**Kick-off: palletizing robot arm with carton gripper**

A rental firm lends palletizing equipment to packing plants for seasonal peaks. Its units change site every few months, are run by crews who don't know them, and get knocked. It wants a floor-standing robot arm that takes cartons off a conveyor and stacks them on pallets. We plan 400 a year.

Targets:

- Rated load 180 kg at the tool flange, gripper included, at 3.2 m reach from the turning axis.
- Cartons are 1,020 × 300 mm and 670 mm high, weigh up to 40 kg and stay upright throughout.
- Pallets 150 mm high stand on the floor. Carton centres lie 1.5 to 2.5 m from the turning axis, in three layers. A carton must pass over a full stack with 100 mm to spare.
- Conveyor and pallets may stand anywhere round the robot, except where its cables leave.
- Six cartons a minute, with a 90° swing each way.
- It returns to a taught place within 0.5 mm.
- The feet fit in a 1.7 m square on a concrete floor; anchors are allowed. The whole unit weighs under 2,000 kg.
- Sealed to IP65.
- Customers' own grippers must fit: flange ISO 9409-1-125-6-M10.
- The control cabinet exists and stands apart. It feeds 400 V motors and 24 V, and talks over a serial line. Plant air is at 6 bar. All leads must come off at the robot with hand tools.
- After a knock, a fitter must be able to restore the zero of any axis on site. A full-speed run into the end of an axis's travel may damage only pieces that he can change there.

We have our own machining, welding and assembly halls, and regular suppliers of forgings, plastics mouldings, castings, extrusions, gears, sheet metal, electronics, hydraulics and surface finishing.

**Design reasoning**

## Stacking from the floor to 2.2 m

The stack's top is at 150 + 3 × 670 = 2,160 mm. The gripper puts the carton's top 423 mm under the flange, and the flange hangs 250 mm under the wrist axis. The wrist axis therefore works from 1,493 mm (first layer) to 3,603 mm (passing over the stack).

Cartons stay upright, so the arm needs waist, shoulder, elbow, a levelling wrist and a turning flange: A1, A2, A3, A5 and A6. The links are 1,350 and 1,220 mm. The shoulder stands 350 mm out from A1 and the flange 280 mm out from the wrist. With A2 at its −5° limit and the forearm level, reach is 3,195 mm.

| Choice | Option | Outcome |
|---|---|---|
| Mounting | On the floor, shoulder at 675 mm | The wrist must rise 2,928 mm above the shoulder; both links give 2,570. Fails |
| | **On a 1,560 mm pedestal** | 1,368 mm up, 742 mm down. Works |
| Keeping cartons level | Parallelogram rods | More pivots to grease, and rods that a knock can bend |
| | **A driven wrist** | One more motor, but no rods |
| Helping A2 | Larger drive only | About 9.6 kN·m (estimate), twice what one main motor gives |
| | Coil spring | 27 to 37 kN over 252 mm means about 1 m of deflection; there is 580 mm between pins |
| | **Oil cylinder with gas accumulators** | Fits: at 580 mm its piston is still 4 mm off the end cap |
| Reducers | Planetary | 3 arcmin of play is 2.8 mm at 3.2 m |
| | **Cycloidal, preloaded bearings** | Chosen |

## Holding 180 kg out at 3.2 m

Stretched out, the payload alone asks 180 × 9.81 × 2.85 = 5,030 N·m of A2. The counterbalance has a 56 mm bore and a 32 mm rod, so 1,659 mm² of oil area. At 221 bar it pulls 36.7 kN on a 195 mm lever: 7.15 kN·m.

| Axis | Motor × ratio × efficiency | Rated / peak, N·m | Needed |
|---|---|---|---|
| A1 | 24 × 225 × 0.80 | 4,300 / 12,000 | 2,600 |
| A2 | 24 × 240 × 0.85 | 4,890 / 15,000 | up to 4,200 beside the counterbalance (estimate) |
| A3 | 24 × 235 × 0.85 | 4,790 / 10,500 | payload 2,650; about 4,300 with the arm's own weight (estimate) |
| A5 | 9.5 × 153 × 0.85 | 1,230 / 3,000 | payload 180 × 9.81 × 0.28 = 494 |
| A6 | 9.5 × 99 × 0.80 | 750 / 2,300 | under 100 for gripper and carton |

For A1, six cartons a minute leave 5 s each way. A 90° swing in 3 s takes 0.70 rad/s². The payload's inertia is 180 × 3.2² = 1,840 kg·m², doubled here for the arm.

The reducer's bearings are also the joint's bearings; their load from tilt has yet to be worked out and set against the supplier's ratings. Screws carry torque by friction. At A3's rim, 24 M12 at 50 kN, with friction 0.15 on a 143 mm radius, hold 25.7 kN·m against the 10.5 kN·m peak.

## A waist that turns more than once

Conveyor and pallets may stand anywhere, so A1 turns ±185°. A fixed stop would block a range above 360°. A lug on the column therefore pushes a steel dog along a groove, from one buffer to the other. On A2, A3 and A5 a cast lug meets buffers directly, 3° past the software limits. A6 has no hard stop, so an overrun would twist its cables.

Each axis has a cartridge whose sprung pin drops into a notch at a known angle. That restores zero on site.

## Gripping a filled carton

Sixteen 66 mm suction cups at 0.6 bar of vacuum hold 16 × 3,421 mm² × 0.06 MPa = 3.3 kN, against 392 N of carton. Two side plates on profile rails steady it, each pulled in by a 40 mm air cylinder with 630 N. They open to 450 mm and close on 300. Gripper (about 65 kg) and carton come to 105 kg of the 180.

## The stand

The estimated worst case is 49 kN·m of tilt, 35 kN·m about A1 and 16 kN sideways together. One 90 × 90 × 8 leg then takes 11 and 7 kN across its two axes. Over half its 1,515 mm length this gives about 230 MPa, before the gussets help, against 355. The fatigue of the welds and the hold of the sixteen bonded anchors in the floor must be worked out before release. Eight M24 bolts and two pins join the arm to the deck, so the two travel separately.

## What the main pieces are made from

At 400 a year, sand moulds suit the large links; a die for a 1.67 m link arm would not pay.

| Pieces | Material | Process | What it asks of the shape |
|---|---|---|---|
| Base, column, link arm | Ductile iron | Sand casting, milling | 2° draft, 4 mm stock, openings for cores |
| Forearm, wrist housing | A356-T6 | Sand casting, milling | The same; iron would weigh 2.6 times as much out on the arm |
| Legs, beams | S355 box section | Sawn, welded | Square ends |
| Deck, feet, gussets | S355 plate | Laser-cut, welded | Deck's robot holes drilled after welding |
| Tool flange, balancer pins, piston rod | 42CrMo4 | Turned; pins and rod ground | Round, with plain ground seats |
| Barrel, manifold, eyes | S355 | Turned or flame-cut, milled | Straight drilled oil ways |
| End cap, gland, piston | C45 | Turned | Seal grooves made in one chucking |
| Spur gears of A1 and A6 | 42CrMo4 | Hobbed, induction-hardened | Flanks left unground |
| Gripper frame | 6061-T6 | Laser-cut or sawn, drilled | Flat pieces, screwed |
| Side plates | 5052-H32 | Laser-cut, bent | One bend |
| Suction bar | 6063-T6 | Extruded | Constant section |

Reducers, servo motors with brake and resolver, accumulators, seals, buffers, rails, air cylinders, valves and connectors are bought.

## Cables through two turning joints

A1 and A6 have hollow reducers, with 100 and 58 mm free bores; their motors stand aside and drive through spur gears. A1 twists the cables 185° over 0.58 m, or 319° a metre. A6 twists them 185° over 1.06 m, or 175° a metre. The cables are rated for 360°. Between column and link arm they run in conduit.

Motor power, data, tool signals and air plug into a panel at the base's rear; the earth wire has a stud. A board behind the panel reads the five resolvers.

## Building and servicing

1. Weld, drill, paint and anchor the pedestal.
2. Fit the A1 reducer to the column, screw on the base from below, and set this waist on the deck.
3. Add the A1 motor, the A2 drive and the link arm.
4. Build forearm and wrist aside with their drives, then mount each.
5. Pin the counterbalance, then fill it.
6. Fit the gripper, panel and harness, and zero the axes.

Every gear room has two oil plugs. A1 and A6 also drain through their carriers. Both counterbalance bearings have grease nipples.

## Against the brief

| Target | Verdict |
|---|---|
| 180 kg at 3.2 m | Reach met as a rounded rating: 3,195 mm. Load not shown yet: torques rest on estimated link masses, which must be replaced by weighed ones, and the bearings' tilt is open |
| Carton size, 40 kg, upright | Met while the vacuum lasts: jaws close on 300 mm, cups hold 3.3 kN against 392 N, and A5 turns back the tilt of A2 and A3 |
| Three layers, 1.5 to 2.5 m | Met: the axis limits allow 1.26 to 2.84 m at the first layer, and out to 2.8 m over the stack |
| Work all round | Met: 370° |
| Six a minute | To be tested |
| 0.5 mm repeat | To be tested |
| Feet in 1.7 m | Met: 1,470 mm |
| Under 2,000 kg | Met by estimate: 1,758 kg; to be weighed |
| IP65 | To be tested |
| ISO flange | Met in pilot, hole circle, threads, pin and rim; missed for grippers over 256 mm across at the flange's face. The reducer's carrier makes the flange 180 mm across, 10 mm a side too much for a gripper that closes round the standard's 160, so the rim is turned down to 160 mm over 6 mm. The 4 mm zeroing pin meets the rim 10 mm up, which leaves 2 mm between them; a gripper may reach no deeper round the rim than the step. The pin's cartridge is 12 mm thick and begins 96 mm from the axis, 4 mm up, so beyond 190 mm across a gripper may reach only 3 mm deep. The cartridge's bracket, 128 mm from the axis, ends 1 mm below the flange's face and would foul a wider plate; it must end 2 mm higher, which leaves 3 mm of metal under the thread |
| Cabinet supplies, leads come off | Met: 400 V, 24 V, serial data and 6 bar air are all it uses; three plugs, a push-in air hose, one M6 nut and two hinged clamps free the leads |
| Zeroing on site | Provided on all five axes; accuracy to be tested |
| Full-speed run into a stop | Missed on A1 and A2 at full reach, and on A6. A1's buffer takes about 1 kJ, and the payload alone carries ½ × 1,840 × 1.83² = 3.1 kJ. A2's takes 3.2 kJ, against 2.5 from the payload and over 1 from the links (estimate). A3 and A5 are to be tested; A6 has no stop. A1 needs screwed-in shock absorbers for at least 2 × 3.1 = 6.2 kJ and A2 for over 3.5 kJ, plus the drives' push, with lugs and horns worked out for their force; A6, whose travel of 185° each way turns a carton to any heading, needs a buffered stop with a dog, as on A1, its place and strength to be worked out |

Weak spots:

- A gripper added on top of 180 kg takes A3 over its rated torque; the robot's label must say that the gripper counts.
- If the counterbalance loses its gas, A2 works above its rated torque, though below its peak. A2's brake must then hold the arm unaided, which takes 9,600 / 240 = 40 N·m at the motor; it holds 60. Nothing yet stops the robot: that needs a pressure switch, whose port on the manifold and lead through A1 to the cabinet's stop circuit have to be worked out.
- Unground gear teeth lose one grade. Their 0.1 mm of play becomes 0.05 mm at full reach, behind the 45:1 reducer.
- The jaws alone, at friction 0.3, hold 378 N, just under a full carton's weight, so it would drop if the vacuum failed. Larger cylinders, set between the closed tie bars instead of above them, and carriages to match must bring this to at least 2 × 392 = 784 N, and check valves must keep the jaws shut if the air fails.
- The side plates need room between neighbouring cartons: 8 mm clamped, 83 mm fully open. The buyer must be asked whether his stacks may have such gaps; if not, the jaws need a shorter opening stroke, which can't bring the gap below the plates' own 8 mm.

The model that follows still lacks the new stops for A1, A2 and A6, the pressure switch, the shorter zeroing bracket on A6, and the stronger jaws with their check valves, and can't be released without them.

design.py (build123d, millimetres) builds the pieces and their assembly, and ends with product, the parts list, where each made piece names the folder of its shop programs. Its other words: bodies: what moves as one, the first standing still; joins: how the copies of a body hold; joints: a tree, each at 0 in the pose drawn; flexible: thin and springy; stops: copies that meet at the end of a range; loops: pins that close a linkage; couples: gears, screws, belts and cables; followers: pushed along until they touch; springs: their two ends; order: each copy with the way it comes from, and how far; show: about six seconds of the product at work; stands: false if it is held, hung or bolted down; mounted: what a wall, door or bench holds; prop: only held or worked on; hosted: borne by the machine named in part_of; pushed: stays until it is moved on; part_of: the larger machine; yearly: how many are made in a year; spec: the ratings, loads, sizes and flows of such a product; drives: what moves each axis; tools: tool points with their payload; harnesses: wires and cables with their ends, holds and runs, cut to length. Part 1 of 5:

FILE: design.py
"""Five-axis palletizing robot, 180 kg at 3.2 m, on a welded pedestal, with a suction and clamp gripper for cartons.

Each link has its own frame on its axis: x along the link, y to the robot's left, z square to both.
"""

import math
from collections import defaultdict
from functools import cache
from typing import NamedTuple

from build123d import *


# ---------------------------------------------------------------- axes
PEDESTAL_H = 1560
SHOULDER_X, SHOULDER_Z = 350, 675
LINK_L, FOREARM_L = 1350, 1220
WRIST_X, WRIST_DROP = 280, 250
POSE = {"A1": 4, "A2": -52, "A3": 117, "A5": -65, "A6": -4}
# The controller holds the axes to these limits, and drives A5 to minus the sum of A2 and A3.
LIMITS = {"A1": (-185, 185), "A2": (-140, -5), "A3": (0, 155), "A5": (-125, 75), "A6": (-185, 185)}

# ---------------------------------------------------------------- shop standards
PITCH = {3: 0.5, 4: 0.7, 5: 0.8, 6: 1, 8: 1.25, 10: 1.5, 12: 1.75, 14: 2, 16: 2, 20: 2.5, 24: 3}
CLEARANCE = {3: 3.4, 4: 4.5, 5: 5.5, 6: 6.6, 8: 9, 10: 11, 12: 13.5, 16: 17.5, 20: 22, 24: 26}
# ISO 4762: head, key. All are set with thread locker, on degreased faces. Those of reducers are of class 12.9 in iron and steel;
# in and on aluminium they are of class 10.9, tightened to 50 kN (M12) and 35 kN (M10).
CAP_HEAD = {3: (5.5, 2.5), 4: (7, 3), 5: (8.5, 4), 6: (10, 5), 8: (13, 6), 10: (16, 8), 12: (18, 10), 16: (24, 14), 20: (30, 17)}
DRILL_POINT, JIG_POINT = 140, 118
STOCK = 4  # on the machined faces of castings
DRAFT = 2
LEAD_IN = 1
EDGE_BREAK = 0.3  # taken off the cut edges that a hand meets; they are drawn sharp
PILOT_PLAY = 0.06  # off the spigot
BALL_GRIP, ROLLER_GRIP = 0.02, 0.045  # off the seats of ball and roller bearings
CORE_PRINT = 40
PAD_CORNER = 26


# ---------------------------------------------------------------- drives
class Reducer(NamedTuple):
    """A two-stage cycloidal reducer. Its rim lies on z = 0 and its carrier's face at z = out; the input is on the -z side."""
    rim: int
    rim_h: int
    seat: int  # under the heads of the rim screws
    rim_screws: tuple  # count, thread, length, circle
    spigot: int
    depth: int
    gears: int  # height of the spur stage behind the spigot
    carrier: int
    out: int
    out_screws: tuple
    pilot: int
    tube: int  # cable tube of a hollow axis
    ratio: int
    kg: int


class Motor(NamedTuple):
    """A servo motor. Its flange lies on z = 0 and its shaft points to -z."""
    kind: str
    square: int
    length: int
    flange: int
    pilot: int
    screws: tuple
    shaft: int
    shaft_l: int
    seat: int  # of the gear on the shaft
    key: int
    key_h: float
    end_screw: tuple  # in the shaft's centre hole, DIN 332: thread, length
    kg: int
    amps: int  # at rated torque
    rotor: str = "rotor"


class Stop(NamedTuple):
    """The end stops of a level axis: a lug on the carrier's link meets buffers that lie face on against horns of the housing.

    Heights count from the rim's seat."""
    r: int
    buffer: str
    low: int  # of the buffers
    lug_angle: int
    lug_end: int
    parting: int  # of the housing's mould
    tail: int  # in which the horns run out behind it
    horn_end: int  # degrees from the buffer's face to the horn's blunt end


class SpurStage(NamedTuple):
    """The offset input of a hollow axis: a pinion on the motor and a centre gear on the reducer's sleeve."""
    module: float
    pinion: int
    wheel: int
    width: int
    sleeve: int
    screws: tuple
    bearing: tuple  # outside, width
    seal: tuple

    @property
    def offset(self):
        return self.module * (self.pinion + self.wheel) / 2


REDUCERS = {
    "A1": Reducer(476, 95, 45, (18, 16, 70, 440), 400, 55, 28, 350, 103, (18, 16, 55, 276), 180, 110, 45, 130),
    "A2": Reducer(390, 47, 28, (24, 16, 55, 360), 326, 52, 23, 290, 55, (21, 16, 60, 224), 160, 0, 240, 75),
    "A3": Reducer(310, 40, 25, (24, 12, 50, 286), 258, 70, 25, 226, 48, (18, 16, 50, 174), 120, 0, 235, 48),
    "A5": Reducer(230, 30, 18, (12, 10, 40, 210), 186, 42, 20, 160, 36, (15, 12, 45, 120), 80, 0, 153, 17),
    "A6": Reducer(250, 60, 48, (12, 10, 70, 230), 206, 32, 20, 180, 65, (12, 10, 25, 140), 100, 65, 33, 21),
}
MAIN_MOTOR = Motor("Main motor", 180, 270, 18, 130, (4, 12, 35, 215), 24, 65, 30, 8, 3, (8, 20), 25, 18)
WRIST_MOTOR = Motor("Wrist motor", 130, 220, 14, 95, (4, 8, 25, 160), 19, 50, 22, 6, 2.5, (6, 16), 10, 7)
MOTORS = {"A1": MAIN_MOTOR, "A2": MAIN_MOTOR._replace(shaft_l=32, seat=26, rotor="short rotor"), "A3": MAIN_MOTOR,
          "A5": WRIST_MOTOR._replace(shaft_l=24, seat=18, rotor="short rotor"), "A6": WRIST_MOTOR}
SPURS = {
    "A1": SpurStage(2.5, 22, 110, 26, 120, (6, 8, 25, 146), (150, 16), (130, 12)),
    "A6": SpurStage(2, 30, 90, 18, 75, (6, 6, 16, 96), (95, 10), (80, 8)),
}
PINION_TURN = {"A1": 180 / SPURS["A1"].pinion, "A6": 180 / SPURS["A6"].pinion}  # a gap faces a tooth
# N m rated, peak, deg/s; the gearing passes 85% of the motor's torque, 80% with a spur stage.
# The rated torque is the mean that a cycle may have, at a mean motor speed of 2000 rpm; the top speed is held for moments only.
RATINGS = {"A1": (4300, 12000, 105), "A2": (4890, 15000, 107), "A3": (4790, 10500, 114), "A5": (1230, 3000, 173), "A6": (750, 2300, 242)}
RIM_AT = {"A1": 335, "A2": -75, "A3": -105, "A5": -40, "A6": -165}  # the rim's seat: z on upright axes, y on the others
MOTOR_AT = {"A1": 490, "A2": 34, "A3": 70, "A5": 48, "A6": -56}
MOTOR_PLATE = 22  # the wall that a motor is screwed to
OUT_WALL = {"A1": 30, "A2": 35, "A3": 27, "A5": 24, "A6": 9}  # under the heads of the carrier screws
CLAMP_RING = (96, 144, 6)  # spreads the load of A5's screws to 100 MPa on the aluminium: bore, outside, thickness
PILOT_H, SPIGOT_FIT = 5, 18
O_RING_Z, O_RING_GROOVE, O_RING_CORD = -10, 2.4, 3
END_WASHER_T = 4
MOTOR_SEAL_CORD = 2.5  # in a gap of 2 under the motor's pilot
TUBE_BORE, TUBE_COLLAR, COLLAR_ROOM, COLLAR_SEAL_AT = {"A1": 100, "A6": 58}, 12, 17, 5
TUBE_LEAD = {"A1": (2.75, 7.5), "A6": (2, 5.5)}  # DIN 3760 lead-in for the shaft seal's lip: depth, length
DRAINS = {"A1": [(-107, 0)], "A6": [(-66, 0)]}  # in the carriers of the upright reducers, under all their oil

# ---------------------------------------------------------------- end stops and zeroing
# A1 to A5 meet their buffers so many degrees past their limits. Squeezed to half, the buffers take 3.2, 2.4 and 1 kJ,
# at over three times the force of the drives' peak torques; they are renewed after a crash.
OVERRUN, LUG_HALF_ANGLE = 3, 8
BUFFERS = {"Large buffer": (60, 50, 40), "Buffer": (60, 44, 40), "Small buffer": (40, 40, 30)}  # wide, high, long
BUFFER_SCREW, BUFFER_PLATE = (8, 20), 5
FOREARM_PARTING = -91
STOPS = {"A2": Stop(240, "Large buffer", 2, 0, 6, RIM_AT["A2"], 46, 37),
         "A3": Stop(202, "Buffer", 2, 195, 6, RIM_AT["A3"] - FOREARM_PARTING, 100, 41),
         "A5": Stop(150, "Small buffer", -14, 180, -12, RIM_AT["A5"], 30, 36)}
# A1 turns more than once round, so its lug trails a dog along a groove, from one buffer to the other
WAIST_LUG = (272, 18, 337, 372)  # reach, half width at its root, from z, to z
DOG_X, DOG_Z, DOG_T, DOG_GROOVE = -353, 326, 40, (30, 9)  # the groove's width, depth
DOG_BAR, DOG_TOOTH, DOG_STEP = (28, 120), (111, 34), 11
WAIST_BUFFER, WAIST_BUFFER_AT, STOP_HORN = "Small buffer", (-283, 347), (-334, -258, 146)  # x, z; from x, to x, outer y
STOP_COVER, STOP_COVER_X, STOP_COVER_SCREWS = (108, 292, 8), -331, ((-322, -302), 133)
# Each axis is zeroed at these angles, where the sprung pin of its gauge cartridge drops into a notch on the other link
MASTERING = {"A1": -10, "A2": -125, "A3": 110, "A5": 15, "A6": 0}
ZEROING_LIFT = 45  # A3 holds the gripper so far clear of the pedestal while the other axes are zeroed in turn
NOTCH_DEPTH, PIN_GAP, CARTRIDGE_GAP, CARTRIDGE_WALL, CARTRIDGE_THREAD = 2, 3, 7, 36, (12, 1)
GAUGE_POST_Z = 264
GAUGE_BRACKET, GAUGE_BRACKET_SCREWS = (128, 52, 12, 20), (20, 42)  # from A6's axis, foot, wall, width; along the foot

# ---------------------------------------------------------------- base
BASE_FOOT = (415, 480, 30)  # to the flats, to the diagonal flats, height
BASE_TIERS = [(20, 404, 386), (165, 352, 322), (212, 236, 232)]  # z, to the flats, to the diagonal flats
BASE_ROOM = [(-8, 390, 372), (152, 336, 304), (198, 204, 200)]
BASE_NECK_D = 384
LABEL_PAD = (130, 62, 96)  # wide, high, z
FORK_WINDOW = (200, 82, 104)  # wide, high, z
BASE_BOLT_R, BASE_BOLT_SPREAD = 432, 62
PLUG_BOX = (-446, -252, 344, 322)  # rear x, front x, width, height
PLUG_BOX_LEAN, PLUG_BOX_WALL = 4, 12
PLUG_BOX_SIDE = 24  # its side walls carry the arm's tilt to the rear feet, in place of the skirt
PANEL_W, PANEL_H, PANEL_Z, PANEL_T, GASKET_T = 264, 250, 170, 4, 3
GASKET_STOP = (6.4, 10, 2)  # rings on which the panel is screwed down
PANEL_OPENING, OPENING_CORNER, PANEL_CORNER = (216, 202), 14, 10

# ---------------------------------------------------------------- castings: rows of x, z from, z to, y left, y right
COLUMN_ROWS = [(-508, 562, 704, 140, -122), (-425, 545, 706, 152, -120), (-300, 456, 700, 176, -119), (-200, 412, 700, 190, -118),
               (-100, 386, 720, 198, -114), (0, 380, 752, 196, -100), (110, 388, 812, 176, -72), (250, 470, 850, 120, -66)]
COLUMN_FACETS = ((0.74, 0), (0.8, 0))
COLUMN_ROOM = [(-362, 530, 682, 146, -100), (-300, 476, 686, 162, -105), (-200, 430, 686, 176, -104), (-100, 402, 705, 184, -100),
               (0, 396, 736, 182, -86), (110, 406, 794, 160, -58), (205, 458, 822, 124, -52)]
# y, radius, tail, slant
CHEEK_RINGS = [(-60, 208, 166, 0), (0, 216, 172, 0), (60, 212, 168, 1), (120, 204, 163, 5), (175, 191, 146, 10), (212, 176, 100, 13),
               (228, 161, 30, 14)]
CHEEK_ROOM = [(-40, 198, 166, 0), (20, 202, 170, 0), (80, 196, 166, 2), (135, 186, 158, 6), (181, 172, 138, 10), (213, 154, 64, 13)]
CHEEK_TAIL_ANGLE = 212
CHEEK_OPENING_D = 292
COLUMN_FOOT = [(238, 394), (216, 428), (160, 478), (60, 500)]  # radius, z
MOTOR_WELL = [(-325, -99), (-90, -97), (70, -30), (70, 130), (-325, 126)]  # x, y
SIDE_WINDOW = [(-335, 648), (-5, 668), (-110, 488)]  # x, z
CABLE_EXIT = (-335, 88, 96, 104)  # x, y, length, width
PIVOT_X, PIVOT_Z, PIVOT_BOSS_D, PIVOT_FACE = -435, 633, 128, -176

LINK_ROWS = [(-168, -196, 196, -138, -300), (10, -200, 200, -138, -335), (150, -194, 194, -140, -354), (400, -165, 165, -143, -362),
             (700, -143, 143, -150, -364), (950, -136, 136, -157, -350), (1150, -146, 146, -161, -316), (1345, -153, 153, -161, -272),
             (1503, -153, 153, -161, -252)]
LINK_ROOM = [(50, -120, 110, -176, -316), (195, -168, 162, -165, -341), (400, -151, 151, -156, -349), (700, -130, 130, -163, -351),
             (950, -123, 123, -170, -337), (1150, -124, 124, -182, -302), (1300, -72, 72, -191, -264)]
LINK_PARTING, LINK_FACETS = -196, ((0.7, 0.14), (0.56, 0.1))
RIM_BOSS_D = {axis: REDUCERS[axis].rim + more for axis, more in (("A2", 10), ("A3", 8), ("A5", 6))}
CARRIER_BOSS_D = {"A2": 312, "A3": 262, "A5": 204}
RECESS_D = {"A2": 290, "A3": 226, "A5": 164}
SHOULDER_SCOOP = (-196, -376, 376)  # x, y, diameter
EAR_X, EAR_Z, EAR_D, EAR_FACES, EAR_TURN, FORK_GAP = 26, 205, 114, (-146, -276), -122, 46
FORK_SLOT = [(-240, -110), (-76, -51), (90, -51), (90, 125), (-240, 125)]  # x, z from the ear; its floor falls away under the rod
LINK_PADS, LINK_PAD_Y = [(400, 12), (790, -12)], -365  # x, z: two low flats on which it lies to be milled
CORE_HOLE = (950, 44)  # x, diameter

FOREARM_ROWS = [(-166, -164, 164, 66, -101), (5, -166, 166, 67, -101), (250, -148, 158, 66, -108), (600, -116, 138, 28, -148),
                (900, -104, 118, -36, -172), (1090, -112, 115, -76, -176), (1215, -118, 118, -81, -172), (1339, -118, 118, -81, -162)]
FOREARM_ROOM = [(70, -142, 146, 52, -86), (330, -126, 139, 48, -101), (600, -102, 124, 14, -134), (900, -90, 104, -50, -158),
                (1070, -84, 88, -90, -162), (1180, -50, 50, -110, -158)]
FOREARM_FACETS, ROOM_FACETS = ((0.8, 0.05), (0.6, 0.08)), ((0.75, 0), (0.65, 0))
FOREARM_RIB, FOREARM_RIB_Y = (150, 470, 34, 50), 69  # from x, to x, z, width; its crest
FOREARM_PAD = (260, 170, 64, 14)  # on its back: x, top at the parting, length, y of its left end
FOREARM_CORE_HOLE = (300, -30, 70)  # x, z, diameter

WRIST_ROWS = [(-124, -123, 123, 45, -36), (4, -126, 123, 45, -36), (70, -142, 98, 46, -37), (130, -156, 36, 50, -44),
              (185, -160, -30, 58, -56), (245, -158, -72, 66, -66)]
WRIST_DRUM_D, WRIST_DRUM_TOP = 272, -64
WRIST_OIL_ROOM = [(0, 0), (58, 80), (160, -30), (160, -122), (20, -106)]  # x, z
WRIST_FACETS = ((0.82, 0), (0.86, 0))
# z, width, reach in y, corner
MOTOR_BUMP = [(-156, 60, 122, 26), (-142, 108, 158, 44), (-118, 138, 178, 44), (-84, 146, 188, 20), (-44, 146, 190, 14)]

# ---------------------------------------------------------------- counterbalance; lengths count from its pivot
# The accumulators hold nitrogen at 150 bar, and oil is filled to 165 bar with the link arm at its dead point, A2 = -100.
# The 252 mm stroke to A2 = -5 raises this to 221 bar (279 hot and fast) and gives 7150 N m, which leaves the drive
# 4200 N m at most, with or without payload
BALANCER_Y = -210
PIN_D, PIN_SHOULDER = 40, 50
NIPPLE_THREAD = 10  # grease nipples DIN 71412 M10x1
# Each eye has a sealed SL04 5008 roller bearing, rated 82 kN, for the rod's 27 to 46 kN: bore, outside, widths of the rings
EYE_BEARING = (40, 68, 38, 37)
CYLINDER_EYE_D, CYLINDER_EYE_T, CYLINDER_EYE_FLAT, KEEPER_DISC = 136, 60, 60, (74, 6)
EYE_NUT = (30, 45, 7)  # DIN 981 KM6: thread, outside, height. It locks the eye square to the manifold
BARREL_X, BARREL_D, BARREL_THREAD, PORT_X = (80, 446), 76, 60, 418
BALANCER_BORE, PISTON_L, PISTON_NOSE = 56, 40, (36, 10)
# Grooves for the rings that slide, to ISO 5597, 7425 and 6195: depth, width
GUIDE_RING, WIPER = (1.5, 5), (4, 4)
PISTON_CUP, PISTON_SLIDE_RING, ROD_CUP, ROD_SLIDE_RING = (5, 8), (5.5, 4.2), (4, 6.3), (5.35, 4.2)
ENERGISER_SQUEEZE = 1.4  # on the diameter
ROD_D, ROD_L, ROD_NECK = 32, 350, (30, 24)
ROD_EYE_D, ROD_EYE_L, ROD_EYE_W, ROD_EYE_T = 90, 85, 42, EYE_BEARING[3]
MANIFOLD_W, MANIFOLD_REACH, MANIFOLD_T = 38, 117, 40  # its ends are round, to clear the column's foot at A2's rear buffer
OIL_WAY_Z = 28  # from the manifold's rear face
ACCUMULATOR, ACCUMULATOR_Z = (116, 150, 40), 98  # diameter, length, neck

# ---------------------------------------------------------------- pedestal
# It bears 49 kN m of tilt, 35 kN m about A1 and 16 kN sideways at once.
PEDESTAL_W, DECK_T, DECK_HOLE = 1320, 25, 290
LEG, BEAM = (90, 90, 8), (90, 100, 5)  # box sections: wide, high, wall
JOIST_Y = 190
FOOT = (240, 20)
HEAD_GUSSET, FOOT_GUSSET, GUSSET_T = (190, 200), (70, 125), 10

# ---------------------------------------------------------------- connector panel, seen from inside; y runs down
SOCKETS = {"power": (72, -26), "data": (72, 68), "tool": (14, 68), "air": (-38, 68), "earth": (43, 88)}
BULKHEADS = {"data": 20, "tool": 16, "air": 14}
POWER_HOUSING, POWER_INSERT = (43, 120), (35, 112)  # heavy-duty connector size 24 B, and its cut-out
LOCK_PIVOT, LOCK_REACH = (26, 16), 24  # of its levers: y, z; to the hood's pegs
POWER_SOCKET_H, HOOD_L, SHELL_L, BULKHEAD_H, SOCKET_BACK = 28, 106, 76, 20, 16
BOARD, BOARD_AT, STANDOFF_H = (130, 110, 1.6), (-34, -36), 12
BOARD_BOX, BOARD_BOX_WALL, BOARD_SOCKET_H = (142, 122, 16), 2.5, 28  # heights count from the board

# ---------------------------------------------------------------- harness holders: bore and height of each eye
HOLDER_SIZES = {"Conduit holder": [(48, 52)], "Trunk holder": [(40, 76)], "Twin holder": [(23, 30), (8.4, 56)], "Lead holder": [(20, 22)],
                "Gripper holder": [(6.2, 62), (8.4, 82)], "Supply holder": [(28.4, 76), (8.4, 104)], "Signal holder": [(13, 40)]}
SHORT_STUDS = {"Gripper holder": 9}
SUPPLY_HOLDERS_Y = {"edge": SOCKETS["power"][0], "signal edge": -60}
HOLDER_W, HOLDER_POST_L = 26, 130

# ---------------------------------------------------------------- gripper: x, y, z sizes
SPACER_H, SPACER_FLANGE = 45, 12
ADAPTER, TOP_PLATE = (420, 200, 20), (780, 260, 20)
FRAME_X, CROSS_BEAM, POST = 360, (50, 560, 30), (50, 80, 258)
RAIL_Y, RAIL_L, RAIL_SEAT, GUIDE_H = 162, 220, 9, 30
TIE_BAR, JAW_Y, JAW_OPEN, JAW_STROKE = (764, 70, 12), 185, 225, 75
ARM_X, ARM_T = 320, 20
LUG = (44, 20, 50)
AIR_CYLINDER, CYLINDER_AT = (64, 135, 52), (90, -115)
AIR_STROKE = 80  # the jaws meet the carton with stroke in hand
SIDE_PLATE, SIDE_PLATE_Z = (900, 378, 8), -678
SIDE_WINDOWS = (368, 118, 56, 40, 38)  # wide, high, mullion, rail, sill
FLARE_L, FLARE_ANGLE, FLARE_R = 100, 32, 12
VALVE_RAIL, VALVE_Z, VALVE_TOP = (770, 50, 10), -222, 40
JUNCTION_BOX, BOX_Z = (200, 100, 60), -194
SUCTION_BAR, CHANNEL_RIB = (860, 190, 8), (26, 26)
CHANNEL_Y, CHANNEL_Z, CHANNEL_D = 70, 13, 10
CUP_ROW, CUP_PITCH, CUP_D, CUP_H = 8, 105, 66, 42
FITTING_H, SENSOR_H = 20, 26
CARTON = (1020, 300, 670)


# ================================================================ features
class Cut(NamedTuple):
    """A machined feature. The plane's z points out of the metal."""
    name: str
    kind: str
    plane: Plane
    spots: list
    d: float
    depth: float
    above: float = 0  # metal that stands over the plane
    cored: float = 0  # diameter that is open already
    pitch: float = 0
    point: float = DRILL_POINT
    length: float = 0  # of a slot or notch, along x


CENTRE = [(0, 0)]


def faced(name, plane, d, cored=0, spots=CENTRE, above=STOCK + 1):
    return Cut(name, "face", plane, spots, d, 0, above, cored)


def padded(name, plane, side):
    return Cut(name, "pad", plane, CENTRE, side, 0, 2 * STOCK + 2)


def spotted(name, plane, spots, d, above=STOCK + 1):
    return Cut(name, "spot", plane, spots, d, 0, above)


def bored(name, plane, d, depth, cored=0, spots=CENTRE):
    return Cut(name, "bore", plane, spots, d, depth, 0, cored)


def drilled(name, plane, spots, d, depth, above=0):
    return Cut(name, "drill", plane, spots, d, depth, above)


def reamed(name, plane, spots, d, depth):
    return Cut(name, "ream", plane, spots, d, depth)


def tapped(name, plane, spots, d, depth, above=0, pitch=None):
    return Cut(name, "tap", plane, spots, d, depth, above, 0, pitch or PITCH[d])


def notched(plane, length):
    return Cut("Zeroing notch", "notch", plane, CENTRE, 2 * NOTCH_DEPTH, NOTCH_DEPTH, length=length)


def slotted(name, plane, length, width, depth):
    return Cut(name, "slot", plane, CENTRE, width, depth, length=length)


def point_of(d, angle=DRILL_POINT):
    return d / 2 / math.tan(math.radians(angle / 2))


def pilot_of(cut):
    """Diameter and depth of the drill that goes before a tap or reamer."""
    if cut.kind == "tap":
        return round(cut.d - cut.pitch, 1), cut.depth + 2 * cut.pitch
    return cut.d - (0.2 if cut.d < 13 else 0.5), cut.depth + (cut.point != JIG_POINT)


def spun(profile, plane=Plane.XY):
    """A solid of revolution about the plane's z from corners (radius, z)."""
    return plane.location * Solid.revolve(Face(Wire.make_polygon([(r, 0, z) for r, z in profile])), 360, Axis.Z)


def ring(bore, d, z0, z1, plane=Plane.XY):
    return spun([(bore / 2, z0), (d / 2, z0), (d / 2, z1), (bore / 2, z1)], plane)


def rod(d, z0, z1, plane=Plane.XY):
    return ring(0, d, z0, z1, plane)


def boss(d, height, plane, edge=3):
    """A drafted boss whose top, d across, lies on the plane."""
    return spun([(0, 0), (d / 2 - edge, 0), (d / 2, -edge), (d / 2 + height * math.tan(math.radians(DRAFT)), -height), (0, -height)], plane)


def pocket(d, depth, plane, edge=5):
    """A drafted recess whose floor, d across, lies on the plane."""
    return spun([(0, 0), (d / 2 - edge, 0), (d / 2, edge), (d / 2 + depth * math.tan(math.radians(DRAFT)), depth), (0, depth)], plane)


def cutter(cut):
    r, top, low = cut.d / 2, cut.above, -cut.depth
    if cut.kind == "pad":
        return prism(rounded_box(cut.d, cut.d, PAD_CORNER), (0, 0, top))
    if cut.length:
        corners = [(0, low), (r + 1, 1), (-r - 1, 1)] if cut.kind == "notch" else [(-r, low), (r, low), (r, 1), (-r, 1)]
        return prism(Face(Wire.make_polygon([(-cut.length / 2, y, z) for y, z in corners])), (cut.length, 0, 0))
    if cut.kind == "bore":
        side = [(r + LEAD_IN, top), (r, top - LEAD_IN), (r, low), (0, low)]
    elif cut.kind in ("tap", "ream"):
        d, deep = pilot_of(cut)
        side = [(r, top), (r, low), (d / 2, low), (d / 2, -deep), (0, -deep - point_of(d, cut.point))]
    else:
        side = [(r, top), (r, low), (0, low - point_of(cut.d, cut.point) * (cut.kind == "drill" and cut.d <= 25))]
    return spun([(0, top), *dict.fromkeys(side)])


def machine(cuts):
    """Takes faces, bores and holes out of the part that is being built."""
    for kinds in (("face", "pad"), ("bore", "spot", "slot", "notch"), ("drill", "ream", "tap")):
        tools = [cut.plane.location * Pos(x, y) * cutter(cut) for cut in cuts if cut.kind in kinds for x, y in cut.spots]
        if tools:
            add(tools, mode=Mode.SUBTRACT)


def blend(part, solid, radius):
    """Adds a form to a casting and rounds the corner where they meet."""
    add(solid)
    fillet(part.edges(Select.NEW), radius)


def polar(r, angle):
    return r * math.cos(math.radians(angle)), r * math.sin(math.radians(angle))


def circle_of(screws):
    count, _, _, d = screws
    return [polar(d / 2, 360 * (k + 0.5) / count) for k in range(count)]


def grid(xs, ys):
    return [(x, y) for x in xs for y in ys]


def both(v):
    return -v, v


def facing(way, x=0, y=0, z=0):
    """The plane through a point that looks along an axis ("+X" to "-Z") or a vector."""
    if isinstance(way, str):
        way = tuple(int(way[0] + "1") * (way[1] == name) for name in "XYZ")
    way = Vector(way).normalized()
    across = Vector(0, 1, 0) if abs(way.X) > 0.9 else Vector(1, 0, 0)
    return Plane((x, y, z), x_dir=across - way * across.dot(way), z_dir=way)


def shifted(plane, x=0, y=0, z=0, turn=0):
    return Plane(plane.location * Pos(x, y, z) * Rot(0, 0, turn))


def behind(plane, depth):
    """The far face of a wall that is so deep."""
    return Plane(plane.location * Pos(0, 0, -depth) * Rot(180, 0, 0))


def rounded_polygon(corners, radius, plane=Plane.XY):
    sharp = Face(Wire.make_polygon(corners))
    return plane.location * sharp.fillet_2d(radius, sharp.vertices())


def rounded_box(w, h, radius, plane=Plane.XY):
    return rounded_polygon([(-w / 2, -h / 2), (w / 2, -h / 2), (w / 2, h / 2), (-w / 2, h / 2)], radius, plane)


def tapered(faces):
    return Solid.make_loft([face.outer_wire() for face in faces], ruled=True)


def drafted_block(w, h, plane, z0, z1):
    """It measures w by h on the plane, and narrows along z."""
    return tapered([rounded_box(*(size - 2 * z * math.tan(math.radians(DRAFT)) for size in (w, h)), 4, plane.offset(z)) for z in (z0, z1)])


def lobe(tip, root, length, plane):
    """A lug's outline: a circle of radius tip on the plane's origin, joined by tangents to one of radius root at x = -length."""
    turn = math.degrees(math.acos((root - tip) / length))
    a, b = Vector(polar(tip, turn)), Vector(polar(root, turn)) - Vector(length, 0)
    c, d = Vector(b.X, -b.Y), Vector(a.X, -a.Y)
    return plane.location * Face(Wire([Edge.make_three_point_arc(d, (tip, 0), a), Edge.make_line(a, b),
                                       Edge.make_three_point_arc(b, (-length - root, 0), c), Edge.make_line(c, d)]))


def prism(face, way):
    return Solid.extrude(face, Vector(way))


def section(x, z0, z1, left, right, facets, parting):
    """A link's outline at x. Each side leans in from the parting and ends in a crowned facet: (its share of the width, its crease)."""
    mid, centre, half, edges = (left + right) / 2 if parting is None else parting, (z0 + z1) / 2, (z1 - z0) / 2, []
    for y, (share, crease), way in ((left, facets[0], 1), (right, facets[1], -1)):
        lean, sag = min(abs(y - mid) * math.tan(math.radians(DRAFT)) / half, (1 - share) / 3), 0.07
        reach = 0.65 * (1 - share)
        flank = [(1, 0), (1 - lean, 0.62), (share + reach, 1 - sag - 2 * sag * reach / share - crease), (share, 1 - sag)]
        for poles in (flank, [flank[-1], (0, 1 + sag), (-share, 1 - sag)], [(-u, v) for u, v in flank[::-1]]):
            edges.append(Edge.make_bezier(*(Vector(x, mid + (y - mid) * v, centre + way * half * u) for u, v in poles)))
    return Wire(edges)


def barrel(row, depth, parting):
    """Rows that close a link's end round its joint."""
    x, z0, z1, left, right = row
    centre, rows = (z0 + z1) / 2, []
    for f in (0.12, 0.2, 0.3, 0.4, 0.5, 0.6, 0.7, 0.8, 0.87, 0.93, 0.97, 0.99, 1):
        thin = 1 - 1.3 * (1 - f) ** 4
        rows.append((x + depth * (1 - math.sqrt(1 - f * f)), *(centre + (z - centre) * f for z in (z0, z1)),
                     *(parting + (y - parting) * thin for y in (left, right))))
    return rows


def even(rows, count):
    """Rows at even steps, on curves that pass through the given ones without overshooting."""
    steps = [math.hypot(b[0] - a[0], max(abs(v - u) for u, v in zip(a[1:], b[1:]))) for a, b in zip(rows, rows[1:])]
    rates = [[(v - u) / h for u, v in zip(a, b)] for a, b, h in zip(rows, rows[1:], steps)]
    slopes = [rates[0], *([2 * p * q / (p + q) if p * q > 0 else 0 for p, q in zip(a, b)] for a, b in zip(rates, rates[1:])), rates[-1]]
    out = []
    for i in range(count):
        s, k = i * sum(steps) / (count - 1), 0
        while k < len(steps) - 1 and s > steps[k]:
            s, k = s - steps[k], k + 1
        t, h = s / steps[k], steps[k]
        out.append([(1 + 2 * t) * (1 - t) ** 2 * a + t * (1 - t) ** 2 * h * p + t * t * (3 - 2 * t) * b + t * t * (t - 1) * h * q
                    for a, b, p, q in zip(rows[k], rows[k + 1], slopes[k], slopes[k + 1])])
    return out


def flowing(rows, facets, parting=None, start=0, end=0, count=12):
    """A smooth solid along x through the rows; start and end are the radii of its round ends."""
    first = barrel(rows[0], start, parting) if start else rows[:1]
    last = barrel(rows[-1], -end, parting)[::-1] if end else rows[-1:]
    return Solid.make_loft([section(*row, facets, parting) for row in even(first + rows[1:-1] + last, count)])


# ================================================================ seats of the drives, in the frames of their links
RIM_SEAT = {
    "A1": facing("-Z", z=RIM_AT["A1"]),
    "A2": facing("-Y", SHOULDER_X, RIM_AT["A2"], SHOULDER_Z),
    "A3": facing("-Y", y=RIM_AT["A3"]),
    "A5": facing("-Y", y=RIM_AT["A5"]),
    "A6": facing("-Z", WRIST_X, 0, RIM_AT["A6"]),
}
MOTOR_SEAT = {
    "A1": facing("+Z", -SPURS["A1"].offset, 0, MOTOR_AT["A1"]),
    "A2": facing("+Y", SHOULDER_X, MOTOR_AT["A2"], SHOULDER_Z),
    "A3": facing("+Y", y=MOTOR_AT["A3"]),
    "A5": facing("+Y", y=MOTOR_AT["A5"]),
    "A6": facing("+Z", WRIST_X, SPURS["A6"].offset, MOTOR_AT["A6"]),
}
OUT_AT = {axis: RIM_AT[axis] - unit.out for axis, unit in REDUCERS.items()}
OUT_SEAT = {
    "A1": facing("+Z", z=OUT_AT["A1"]),
    "A2": facing("+Y", y=OUT_AT["A2"]),
    "A3": facing("+Y", LINK_L, OUT_AT["A3"]),
    "A5": facing("+Y", FOREARM_L, OUT_AT["A5"]),
    "A6": facing("+Z", z=OUT_AT["A6"] + WRIST_DROP),
}
ROOM_DEPTH = {axis: MOTOR_AT[axis] - RIM_AT[axis] - MOTOR_PLATE for axis in REDUCERS}
ROOM_DEPTH["A1"] -= 8  # the roof holds a bearing and a seal


def about(axis, radius, angle):
    """A place on a rim's seat, at an angle counted as the joint turns."""
    return shifted(RIM_SEAT[axis], *polar(radius, -angle), turn=-angle)


def lug_at(axis, angle):
    """Where the lug stands on the housing when the joint is at this angle."""
    return STOPS[axis].lug_angle + (angle if axis == "A2" else -angle)


def stop_faces(axis):
    """Where the lug's flanks meet the buffers: the angle, and the way round from the lug to the horn."""
    ends = sorted(lug_at(axis, limit) for limit in LIMITS[axis])
    return [(angle + side * (OVERRUN + LUG_HALF_ANGLE), side) for angle, side in zip(ends, both(1))]


def buffer_seats(axis):
    stop, (_, high, long), (flat, rise) = STOPS[axis], BUFFERS[STOPS[axis].buffer], polar(1, DRAFT)
    return [Plane(about(axis, stop.r, angle).location
                  * Plane((0, -side * long, stop.low + high / 2), x_dir=(-side, 0, 0), z_dir=(0, side * flat, rise)).location)
            for angle, side in stop_faces(axis)]


def horns(axis):
    """The ridges that back the buffers and run out along the reducer's rim."""
    stop, rim, (wide, high, long) = STOPS[axis], REDUCERS[axis].rim / 2, BUFFERS[STOPS[axis].buffer]
    top, tip, lean, out = stop.low + high + 3, stop.r + wide / 2 + 3, math.tan(math.radians(DRAFT)), []
    for (angle, side), seat in zip(stop_faces(axis), buffer_seats(axis)):
        corners = [(tip, long - 14), (tip - 8, long + 0.8 * wide), polar(rim - 8, 64), polar(rim - 8, -10)]
        outline = rounded_polygon([(x, -side * y) for x, y in corners][::-side], 16).outer_wire()
        levels = [(0, top, -3), (0, top - 3, 0.1), (0, stop.parting, (top - stop.parting) * lean), (rim - tip - 4, stop.parting - stop.tail, 0.1)]
        horn = about(axis, 0, angle).location * Solid.make_loft([Pos(x, 0, z) * outline.offset_2d(grow) for x, z, grow in levels], ruled=True)
        horn -= pocket(40, 80, shifted(about(axis, rim + 12, angle + side * stop.horn_end), y=-22 * side, z=-1), 3)
        out.append(horn - [seat.location * block(both(200), (-high / 2 - 4, 60), (0, 200)), pocket(2 * rim + 24, 80, RIM_SEAT[axis].offset(-1), 3)])
    return out


def lug_end(axis):
    return shifted(OUT_SEAT[axis], *polar(STOPS[axis].r, STOPS[axis].lug_angle), REDUCERS[axis].out - STOPS[axis].lug_end, STOPS[axis].lug_angle)


def stop_lug(axis):
    """Its flanks point at the joint's axis, so that they meet the buffers flat."""
    stop, (wide, high, _), outlines = STOPS[axis], BUFFERS[STOPS[axis].buffer], []
    for z in (STOCK, stop.lug_end - REDUCERS[axis].out - 20):
        grow = (stop.lug_end - stop.low - high / 2 - z) * math.tan(math.radians(DRAFT))
        flank = [(x, (stop.r + x) * math.tan(math.radians(LUG_HALF_ANGLE)) + grow) for x in both(wide / 2 + 2 + grow)]
        outlines.append(rounded_polygon([(x, -y) for x, y in flank] + flank[::-1], 6, lug_end(axis).offset(z)))
    return tapered(outlines)


def lug_cuts(axis):
    wide = BUFFERS[STOPS[axis].buffer][0]
    return [faced("Stop lug", lug_end(axis), 1.7 * wide), notched(lug_end(axis), wide + 8)]


def gauge_ear(axis):
    stop, lean = STOPS[axis], math.tan(math.radians(DRAFT))
    front = stop.lug_end - CARTRIDGE_GAP
    heights = sorted({front, front - CARTRIDGE_WALL, max(stop.parting, front - CARTRIDGE_WALL)})
    tips = [16 - abs(z - stop.parting) * lean for z in heights]
    return tapered([lobe(tip, tip + 14, 62, about(axis, stop.r, lug_at(axis, MASTERING[axis])).offset(z)) for z, tip in zip(heights, tips)])


def radial(axis, radius, angle, depth):
    """A plane that looks away from a joint's axis, so deep behind the rim's seat."""
    return Plane(RIM_SEAT[axis].location * Rot(0, 0, -angle) * Pos(radius, 0, -depth) * Rot(0, 90, 0))


OIL_PLUGS = {  # one low to drain, one high to fill
    "A1": [radial("A1", 238, 80, 28), facing((*polar(50, -60), 56), *polar(178, -60), 462)],
    "A2": [shifted(MOTOR_SEAT["A2"], 0, y) for y in both(108)],
    "A3": [shifted(MOTOR_SEAT["A3"], 0, y) for y in both(106)],
    "A5": [shifted(MOTOR_SEAT["A5"], 0, y) for y in both(77)],
    "A6": [radial("A6", WRIST_DRUM_D / 2, angle, depth) for angle, depth in ((30, 28), (-60, 72))],
}
OIL_PLUG_D = 12
# where each notch lies when its axis is zeroed, on the link that holds the cartridge; z points at the cartridge
GAUGES = {"A1": facing("+Y", 0, REDUCERS["A1"].rim / 2, GAUGE_POST_Z),
          **{axis: behind(about(axis, stop.r, lug_at(axis, MASTERING[axis])), -stop.lug_end) for axis, stop in STOPS.items()},
          "A6": facing("-X", WRIST_X - REDUCERS["A6"].carrier / 2, 0, (OUT_AT["A6"] - WRIST_DROP) / 2)}


def cartridge_cut(plane, wall):
    return tapped("Gauge cartridge", plane, CENTRE, CARTRIDGE_THREAD[0], wall + 3, 1, CARTRIDGE_THREAD[1])


def buffer_cuts(seats):
    return [tapped("Buffer screw", seat, CENTRE, BUFFER_SCREW[0], BUFFER_SCREW[1] - BUFFER_PLATE + 3, 1)._replace(point=JIG_POINT)
            for seat in seats]


def gear_room(axis):
    """The cored room for a reducer, with its print."""
    d, depth = REDUCERS[axis].spigot - 2 * STOCK, ROOM_DEPTH[axis]
    if axis not in SPURS:
        room = spun([(0, CORE_PRINT), (d / 2, CORE_PRINT), (d / 2, 4 - depth), (d / 2 - 4, -depth), (0, -depth)], RIM_SEAT[axis])
        if MOTORS[axis].kind == MAIN_MOTOR.kind:  # bosses keep the motor's screws out of the oil
            room -= [boss(22, 12, shifted(behind(MOTOR_SEAT[axis], MOTOR_PLATE + 8), x, y)) for x, y in circle_of(MAIN_MOTOR.screws)]
        return room
    spur, step = SPURS[axis], REDUCERS[axis].depth + REDUCERS[axis].gears + 2
    wheel, pinion = (spur.module * (teeth + 2) / 2 + 5 for teeth in (spur.wheel, spur.pinion))
    room = spun([(0, CORE_PRINT), (d / 2, CORE_PRINT), (d / 2, -step), (wheel, 4 - depth), (wheel - 4, -depth), (0, -depth)],
                RIM_SEAT[axis])
    roof = RIM_AT[axis] + depth - MOTOR_AT[axis]
    return room + rod(2 * pinion + 8, roof - spur.width - (24 if axis == "A6" else 14), roof + 2, MOTOR_SEAT[axis])


def housing_cuts(axis, face_d):
    """All that is machined for a reducer's rim, its motor, its oil plugs, its buffers and its gauge cartridge."""
    unit, motor, rim, seat = REDUCERS[axis], MOTORS[axis], RIM_SEAT[axis], MOTOR_SEAT[axis]
    plate = MOTOR_AT[axis] - RIM_AT[axis] - ROOM_DEPTH[axis]
    cuts = [faced(f"{axis} rim face", rim, face_d, unit.spigot - 2 * STOCK - 2),
            bored(f"{axis} rim pilot", rim, unit.spigot, SPIGOT_FIT + 2, unit.spigot - 2 * STOCK - 2),
            tapped(f"{axis} rim screws", rim, circle_of(unit.rim_screws), unit.rim_screws[1], unit.rim_screws[2] - unit.seat + 4),
            padded(f"{axis} motor face", seat, motor.square + 10),
            bored(f"{axis} motor pilot", seat, motor.pilot, PILOT_H + 1),
            tapped(f"{axis} motor screws", seat, circle_of(motor.screws), motor.screws[1], motor.screws[2] - motor.flange + 3),
            *(tapped(f"{axis} oil plug", plug, CENTRE, OIL_PLUG_D, 46 if axis in SPURS else MOTOR_PLATE + 4, STOCK + 1, 1.5)
              for plug in OIL_PLUGS[axis])]
    if axis in SPURS:
        spur, roof = SPURS[axis], rim.offset(-ROOM_DEPTH[axis])
        cuts += [faced(f"{axis} shaft opening", seat.offset(-plate - 2), motor.pilot - 20, above=plate + 1 - PILOT_H),
                 faced(f"{axis} bearing boss", roof, spur.bearing[0] + 10, above=1),
                 bored(f"{axis} bearing seat", roof, spur.bearing[0] - BALL_GRIP, spur.bearing[1]),
                 bored(f"{axis} seal seat", roof.offset(-spur.bearing[1]), spur.seal[0], 28)]
    else:  # the shaft opening is bored with the rim's pilot, and is the datum for the motor's
        cuts += [bored(f"{axis} shaft opening", rim.offset(-ROOM_DEPTH[axis]), motor.pilot - 20, plate + STOCK + 1),
                 cartridge_cut(behind(GAUGES[axis], -CARTRIDGE_GAP), CARTRIDGE_WALL), *buffer_cuts(buffer_seats(axis))]
    return cuts


def carrier_cuts(axis, face_d, on_ring=False):
    """All that is machined for a reducer's carrier."""
    unit, seat = REDUCERS[axis], OUT_SEAT[axis]
    spots, thread, back = circle_of(unit.out_screws), unit.out_screws[1], behind(seat, OUT_WALL[axis])
    return [faced(f"{axis} carrier face", seat, face_d), bored(f"{axis} carrier pilot", seat, unit.pilot, PILOT_H + 1),
            drilled(f"{axis} carrier screws", seat, spots, CLEARANCE[thread], OUT_WALL[axis] + STOCK + 1),
            faced("Clamp ring seat", back, CLAMP_RING[1] + 4, above=3) if on_ring
            else spotted(f"{axis} screw seats", back, spots, CAP_HEAD[thread][0] + 4)]


# ================================================================ holders of the harness: the plane of each stud's seat, with x along the cables
HOLDER_THREAD, HOLDER_STUD = 10, 22


def holder(at, out, along):
    out, along = Vector(out).normalized(), Vector(along)
    return Plane(at, x_dir=along - out * along.dot(out), z_dir=out)


def pad_top(y):
    return FOREARM_PAD[1] - abs(y - FOREARM_PARTING) * math.tan(math.radians(DRAFT))


HOLDERS = {
    "base": holder((-172, 0, OUT_AT["A1"] - OUT_WALL["A1"]), (0, 0, -1), (1, 0, 0)),
    "column": holder((0, -76, 650), (0, 1, 0), (0, 0, 1)),
    **{name: holder((*polar(237, angle), 391), (*polar(1, angle), 0.22), polar(1, angle + 90))
       for name, angle in (("rear", 186), ("side", 228))},
    "shoulder": holder((30, OUT_AT["A2"] - OUT_WALL["A2"], 0), (0, -1, 0), (1, 0, 0)),
    "elbow": holder((1272, -248, 78), (0, 0, -1), (0.62, -0.78, 0)),
    "upper": holder((335, -111.5, 82), (0, -1, 0), (1, 0, -0.25)),
    "top": holder((FOREARM_PAD[0], -10, pad_top(-10)), (0, *polar(1, 90 - DRAFT)), (-0.3, 1, 0)),
    "middle": holder((580, -143, 16), (0, -1, 0), (1, 0, -0.2)),
    "lower": holder((850, -167, -10), (0, -1, 0), (1, 0, 0)),
    "wrist": holder((215, -88, WRIST_DRUM_TOP), (0, 0, 1), (1, 0.3, 0)),
    "gripper": holder((0, -POST[1] / 2, VALVE_Z - 12), (0, 1, 0), (0, 0, -1)),
    **{name: holder((-PEDESTAL_W / 2, y, -DECK_T / 2), (-1, 0, 0), (0, 0, -1)) for name, y in SUPPLY_HOLDERS_Y.items()},
}


def holder_cuts(*names):
    return [cut for name in names
            for cut in (spotted("Holder seat", HOLDERS[name], CENTRE, 24, above=8),
                        tapped("Holder stud", HOLDERS[name], CENTRE, HOLDER_THREAD,
                               38 if name in ("base", "shoulder") else HOLDER_STUD + 3))]


EARTH_SCREW = (8, 12)
EARTH_SEATS = {
    "frame": [facing("-Z", -140, y, OUT_AT["A1"] - OUT_WALL["A1"]) for y in both(100)],
    "link arm": [facing("-Y", 80, OUT_AT["A2"] - OUT_WALL["A2"], -25)],
}


def earth_cuts(body):
    return [cut for seat in EARTH_SEATS[body]
            for cut in (spotted("Earth seat", seat, CENTRE, 24), tapped("Earth screw", seat, CENTRE, EARTH_SCREW[0], EARTH_SCREW[1] + 2))]


# ================================================================ base
def octagon(z, flat, diagonal, radius):
    half = diagonal * math.sqrt(2) - flat
    corners = [(flat, -half), (flat, half), (half, flat), (-half, flat), (-flat, half), (-flat, -half), (-half, -flat), (half, -flat)]
    return rounded_polygon(corners, radius, Plane.XY.offset(z))


def plug_box(wall, side):
    rear, front, width, height = PLUG_BOX
    width -= 2 * (side - wall)
    low, less = -STOCK - wall, 2 * wall - 2 * (STOCK + wall) * math.tan(math.radians(PLUG_BOX_LEAN))
    box = Solid.extrude_taper(Face.make_rect(front - rear - less, width - less, facing("+Z", (rear + front) / 2, 0, low)),
                              (0, 0, height + STOCK), PLUG_BOX_LEAN)
    return box.fillet(16, box.edges().group_by(Axis.Z)[1])


PANEL_SEAT = facing((-1, 0, math.tan(math.radians(PLUG_BOX_LEAN))), PLUG_BOX[0] + PANEL_Z * math.tan(math.radians(PLUG_BOX_LEAN)), 0,
                    PANEL_Z)
PANEL_SCREWS = grid(both(PANEL_W / 2 - 11), (*both(PANEL_H / 2 - 11), 0))
BASE_BOLTS = [tuple(Vector(BASE_BOLT_R, y).rotate(Axis.Z, 45 + 90 * k))[:2] for k in range(4) for y in both(BASE_BOLT_SPREAD)]
BASE_PINS = [polar(BASE_BOLT_R, angle) for angle in (45, 225)]
BASE_PIN_D, BASE_PIN_L, BASE_PIN_SEAT = 20, 35, 16  # in blind holes
BASE_SEAT_H, BASE_WASHER = BASE_FOOT[2] - 3, (25.3, 48.5, 3.2)
STOP_COVER_HOLES = grid(STOP_COVER_SCREWS[0], both(STOP_COVER_SCREWS[1]))
LUG_PAST = LIMITS["A1"][1] + OVERRUN - 180  # the lug's flanks taper by as much, so that they meet the dog flat
DOG_TRAVEL = Vector(COLUMN_FOOT[0][0], WAIST_LUG[1]).rotate(Axis.Z, LUG_PAST).Y + DOG_TOOTH[1] / 2
HORN_FACE = DOG_TRAVEL + DOG_TOOTH[1] / 2 + BUFFERS[WAIST_BUFFER][2] + polar(BUFFERS[WAIST_BUFFER][1] / 2 - 2, DRAFT)[1]
WAIST_BUFFER_SEATS = [Plane((WAIST_BUFFER_AT[0], side * HORN_FACE, WAIST_BUFFER_AT[1]), x_dir=(side, 0, 0),
                            z_dir=(0, *polar(1, 90 + side * (90 - DRAFT)))) for side in both(1)]
DOG_PAD, COVER_SEAT = shifted(facing("+Z", DOG_X, 0, DOG_Z + DOG_GROOVE[1]), turn=90), facing("+Z", z=DOG_Z + DOG_T + 1.5)
BASE_STOP_CUTS = [faced("Cover seats", COVER_SEAT, 90, spots=grid([sum(STOP_HORN[:2]) / 2], both(STOP_COVER_SCREWS[1]))),
                  slotted("Groove for the dog", DOG_PAD, STOP_COVER[1], *DOG_GROOVE), tapped("Cover screws", COVER_SEAT, STOP_COVER_HOLES, 8, 20),
                  *buffer_cuts(WAIST_BUFFER_SEATS), cartridge_cut(GAUGES["A1"].offset(CARTRIDGE_GAP + CARTRIDGE_WALL), CARTRIDGE_WALL)]
BASE_CUTS = [*carrier_cuts("A1", BASE_NECK_D + 12),
             faced("Cable way", OUT_SEAT["A1"].offset(-OUT_WALL["A1"] - 6), REDUCERS["A1"].tube - 8, above=OUT_WALL["A1"] + 1),
             drilled("Way to the drain plug", OUT_SEAT["A1"], DRAINS["A1"], 16, OUT_WALL["A1"] + STOCK + 1),
             spotted("Washer seats", facing("+Z", z=BASE_SEAT_H), BASE_BOLTS, 50),
             drilled("Base bolts", facing("+Z", z=BASE_SEAT_H), BASE_BOLTS, CLEARANCE[24], BASE_SEAT_H + 0.5),
             reamed("Locating pins", facing("-Z"), [(x, -y) for x, y in BASE_PINS], BASE_PIN_D, BASE_PIN_L - BASE_PIN_SEAT + 0.5),
             tapped("Panel screws", PANEL_SEAT, PANEL_SCREWS, 6, PLUG_BOX_WALL + 8), *holder_cuts("base"), *earth_cuts("frame"),
             *BASE_STOP_CUTS]

@cache
def base_outside():
    flat, diagonal, height = BASE_FOOT
    with BuildPart() as part:
        add(tapered([octagon(*tier, 45) for tier in BASE_TIERS]))
        fillet(part.edges().filter_by_position(Axis.Z, BASE_TIERS[1][0] - 1, BASE_TIERS[1][0] + 1), 20)
        blend(part, tapered([octagon(-STOCK, flat, diagonal, 40), octagon(height - 4, flat - 1, diagonal - 1, 40),
                             octagon(height, flat - 5, diagonal - 5, 40)]), 8)
        blend(part, boss(BASE_NECK_D, 40, OUT_SEAT["A1"].offset(STOCK)), 12)
        box = plug_box(0, 0)
        blend(part, box.fillet(10, box.edges().group_by(Axis.Z)[-1]), 8)
        post = GAUGES["A1"].offset(CARTRIDGE_GAP + CARTRIDGE_WALL / 2).origin
        add(tapered([rounded_box(34 - z / 3, CARTRIDGE_WALL - z / 14, 7, facing("+Z", *post).offset(z)) for z in (-74, 15)]))
        (x0, x1, outer), z = STOP_HORN, WAIST_BUFFER_AT[1]
        add([drafted_block(x1 - x0, outer - HORN_FACE, facing("+Z", (x0 + x1) / 2, y, z), BASE_TIERS[1][0] - z, COVER_SEAT.origin.Z + STOCK - z)
             for y in both((outer + HORN_FACE) / 2)])
        add(drafted_block(STOP_COVER[1] - 20, DOG_GROOVE[0] + 30, DOG_PAD, -16, 0))
        (z0, y0, _), (z1, y1, _), (wide, high, z) = *BASE_TIERS[:2], LABEL_PAD
        wall = facing((0, z0 - z1, y0 - y1), 0, (y0 - y1) * (z - z0) / (z1 - z0) - y0, z)
        add(tapered([rounded_box(wide + grow, high + 3 * grow, 8, wall.offset(out)) for out, grow in ((-1, 9), (2.5, 0))]))
    return part.part


@cache
def base_room():
    wide, high, z = FORK_WINDOW
    with BuildPart() as part:
        add(tapered([octagon(*tier, 36) for tier in BASE_ROOM]))
        fillet(part.edges().filter_by_position(Axis.Z, BASE_ROOM[1][0] - 1, BASE_ROOM[1][0] + 1), 8)
        add(plug_box(PLUG_BOX_WALL, PLUG_BOX_SIDE))
        for angle in (45, 135):
            extrude(rounded_box(wide, high, 22, Plane((0, 0, z), x_dir=polar(1, angle + 90), z_dir=polar(1, angle))), BASE_FOOT[0],
                    both=True)
        extrude(rounded_box(*PANEL_OPENING, OPENING_CORNER, PANEL_SEAT), 2 * PLUG_BOX_WALL, both=True)
    return part.part


def make_base():
    with BuildPart() as part:
        add(base_outside())
        add(base_room(), mode=Mode.SUBTRACT)
        split(bisect_by=Plane.XY)
        machine(BASE_CUTS)
    return part.part


def dog_blank():
    with BuildSketch() as sketch:
        Rectangle(*DOG_BAR)
        Rectangle(*DOG_TOOTH, align=(Align.MIN, Align.CENTER))
        fillet(sketch.vertices(), 3)
    return sketch.face()


def stop_cover_blank():
    return blank(rounded_box(*STOP_COVER[:2], 10, shifted(Plane.XY, STOP_COVER_X)), [(CLEARANCE[8], STOP_COVER_HOLES)])


def make_stop_dog():
    with BuildPart() as part:
        extrude(dog_blank(), DOG_T, dir=(0, 0, 1))
        add(block((DOG_BAR[0] / 2, DOG_TOOTH[0]), both(DOG_BAR[1]), (0, DOG_STEP)), mode=Mode.SUBTRACT)
    return part.part


def make_stop_cover():
    return plate(stop_cover_blank(), STOP_COVER[2])


# ================================================================ rotating column
def cheek_ring(y, radius, tail, slant):
    """An outline of the shoulder cheek: round at the front, drawn out toward the foot."""
    points = [polar(radius + tail * max(0, math.cos(math.radians(a))) ** 3, a + CHEEK_TAIL_ANGLE) for a in range(0, 360, 30)]
    return Wire([Edge.make_spline([Vector(SHOULDER_X + u, y - u * math.tan(math.radians(slant)), SHOULDER_Z + v) for u, v in points],
                                  periodic=True, parameters=list(range(13)))])


PIVOT_SEAT = facing("-Y", PIVOT_X, PIVOT_FACE, PIVOT_Z)
PIVOT_GRIP = 70
COLUMN_CUTS = [*housing_cuts("A1", REDUCERS["A1"].rim + 8), *housing_cuts("A2", REDUCERS["A2"].rim + 14),
               faced("Pivot face", PIVOT_SEAT, PIVOT_BOSS_D + 8), bored("Pivot pin", PIVOT_SEAT, PIN_D, PIVOT_GRIP + 2, PIN_D - 2 * STOCK),
               spotted("Trunk holder", behind(HOLDERS["column"], 21), CENTRE, 16),
               tapped("Trunk holder", behind(HOLDERS["column"], 21), CENTRE, HOLDER_THREAD, 25),
               *(tapped("Holder post", HOLDERS[name], CENTRE, HOLDER_THREAD, HOLDER_STUD + 3, above=3) for name in ("rear", "side"))]


def column_foot():
    low = RIM_AT["A1"] - STOCK
    return spun([(0, low), (COLUMN_FOOT[0][0], low), *COLUMN_FOOT, (0, COLUMN_FOOT[-1][1])], shifted(Plane.XY, turn=20))


def waist_lug():
    (reach, half, low, high), root = WAIST_LUG, COLUMN_FOOT[0][0]
    sides = [rounded_polygon([(root - 28, low + less), (reach - less, low + less), (reach - less, high - less), (root - 28, high + 28 - less)], 4,
                             facing("-Y", y=y)) for y, less in ((-30, 1), (0, 0), (30, 1))]
    flank = [(root + x, half - x * math.tan(math.radians(LUG_PAST)), low - 1) for x in both(40)]
    return (tapered(sides) & prism(Face(Wire.make_polygon(flank + [(x, -y, z) for x, y, z in flank[::-1]])), (0, 0, 80))).solid()


@cache
def column_outside():
    # Cheek, body and foot meet without blends
    with BuildPart() as part:
        add(Solid.make_loft([cheek_ring(*row) for row in CHEEK_RINGS]))
        tail = COLUMN_ROWS[0][0] + 4
        add(flowing(COLUMN_ROWS, COLUMN_FACETS, 0, start=71, count=22)
            - prism(Face(Wire.make_polygon([(tail + 3.5, -160), (tail, 0), (tail + 3.5, 160), (tail - 90, 0)])), (0, 0, 800)))
        foot = column_foot()
        add(foot.fillet(40, foot.edges().filter_by(GeomType.CIRCLE).filter_by_position(Axis.Z, COLUMN_FOOT[0][1], COLUMN_FOOT[2][1])))
        add(boss(RIM_BOSS_D["A2"], 60, RIM_SEAT["A2"].offset(STOCK)))
        add(boss(PIVOT_BOSS_D, 130, PIVOT_SEAT.offset(STOCK)))
        add([*horns("A2"), gauge_ear("A2"), waist_lug()])
    return part.part


@cache
def column_room():
    floor = MOTOR_AT["A1"] + STOCK
    with BuildPart() as part:
        add(flowing(COLUMN_ROOM, COLUMN_FACETS, 0))
        add(Solid.make_loft([cheek_ring(*row) for row in CHEEK_ROOM]))
        add([spun([(0, 360), (224, 360), (212, 426), (160, floor - 14), (120, floor), (0, floor)]),
             prism(rounded_box(216, 216, 30, MOTOR_SEAT["A1"].offset(STOCK)), (0, 0, -120))], mode=Mode.SUBTRACT)
        add(rod(REDUCERS["A2"].spigot + 26, 20, RIM_AT["A2"] - MOTOR_AT["A2"] - STOCK, RIM_SEAT["A2"]), mode=Mode.SUBTRACT)
        add(rod(2 * STOPS["A2"].r + 42, 20, -48, RIM_SEAT["A2"]), mode=Mode.SUBTRACT)
        add(boss(36, 40, HOLDERS["column"]), mode=Mode.SUBTRACT)
        extrude(rounded_polygon(MOTOR_WELL, 48, Plane.XY.offset(floor + 130)), 200)
        extrude(rounded_box(MAIN_MOTOR.square + 16, MAIN_MOTOR.square + 16, PAD_CORNER, MOTOR_SEAT["A1"].offset(STOCK)), 140)
        add(pocket(CHEEK_OPENING_D, 200, MOTOR_SEAT["A2"].offset(60)))
        add(prism(rounded_polygon(SIDE_WINDOW, 26, facing("-Y", y=100)), (0, 130, 0)))
        x, y, length, width = CABLE_EXIT
        extrude(rounded_box(length, width, 36, facing((-1, 0, -1), x, y, 510)), 70, both=True)
    return [part.part, gear_room("A1"), gear_room("A2"),
            pocket(PIVOT_BOSS_D - 56, 290, facing("+Y", PIVOT_X, PIVOT_FACE + PIVOT_GRIP, PIVOT_Z)) + rod(PIN_D - 2 * STOCK, -90, 20,
                                                                                                          PIVOT_SEAT)]


def make_column():
    with BuildPart() as part:
        add(column_outside())
        add(column_room(), mode=Mode.SUBTRACT)
        machine(COLUMN_CUTS)
    return part.part


# ================================================================ link arm
EAR_SEAT = facing("-Y", EAR_X, EAR_FACES[1], EAR_Z)
EAR_PIN_L, EAR_PIN_HEAD, EAR_PIN_SCREWS = 128, (84, 8), [(x, 0) for x in both(33)]
EAR_MIDDLE, EAR_ROOM = EAR_FACES[1] - BALANCER_Y, EYE_BEARING[2] + 0.4  # the inner ring lies between the pin's shoulder and a boss
ELBOW_PLUG = behind(HOLDERS["elbow"], 55)  # shuts the way by which the holder's thread is cut
PLUG_FLAT_D = 18  # a cast flat, open toward the arm's outer side, on which that drill starts square
FIXTURE_HOLES = [drilled("Fixture holes", OUT_SEAT[axis], circle_of((6, 8, 0, REDUCERS[axis].pilot - 34)), d, depth,
                         STOCK)._replace(point=JIG_POINT)
                 for axis in ("A2", "A3") for d, depth in ((25, 12), (8.5, OUT_WALL[axis] + STOCK))]
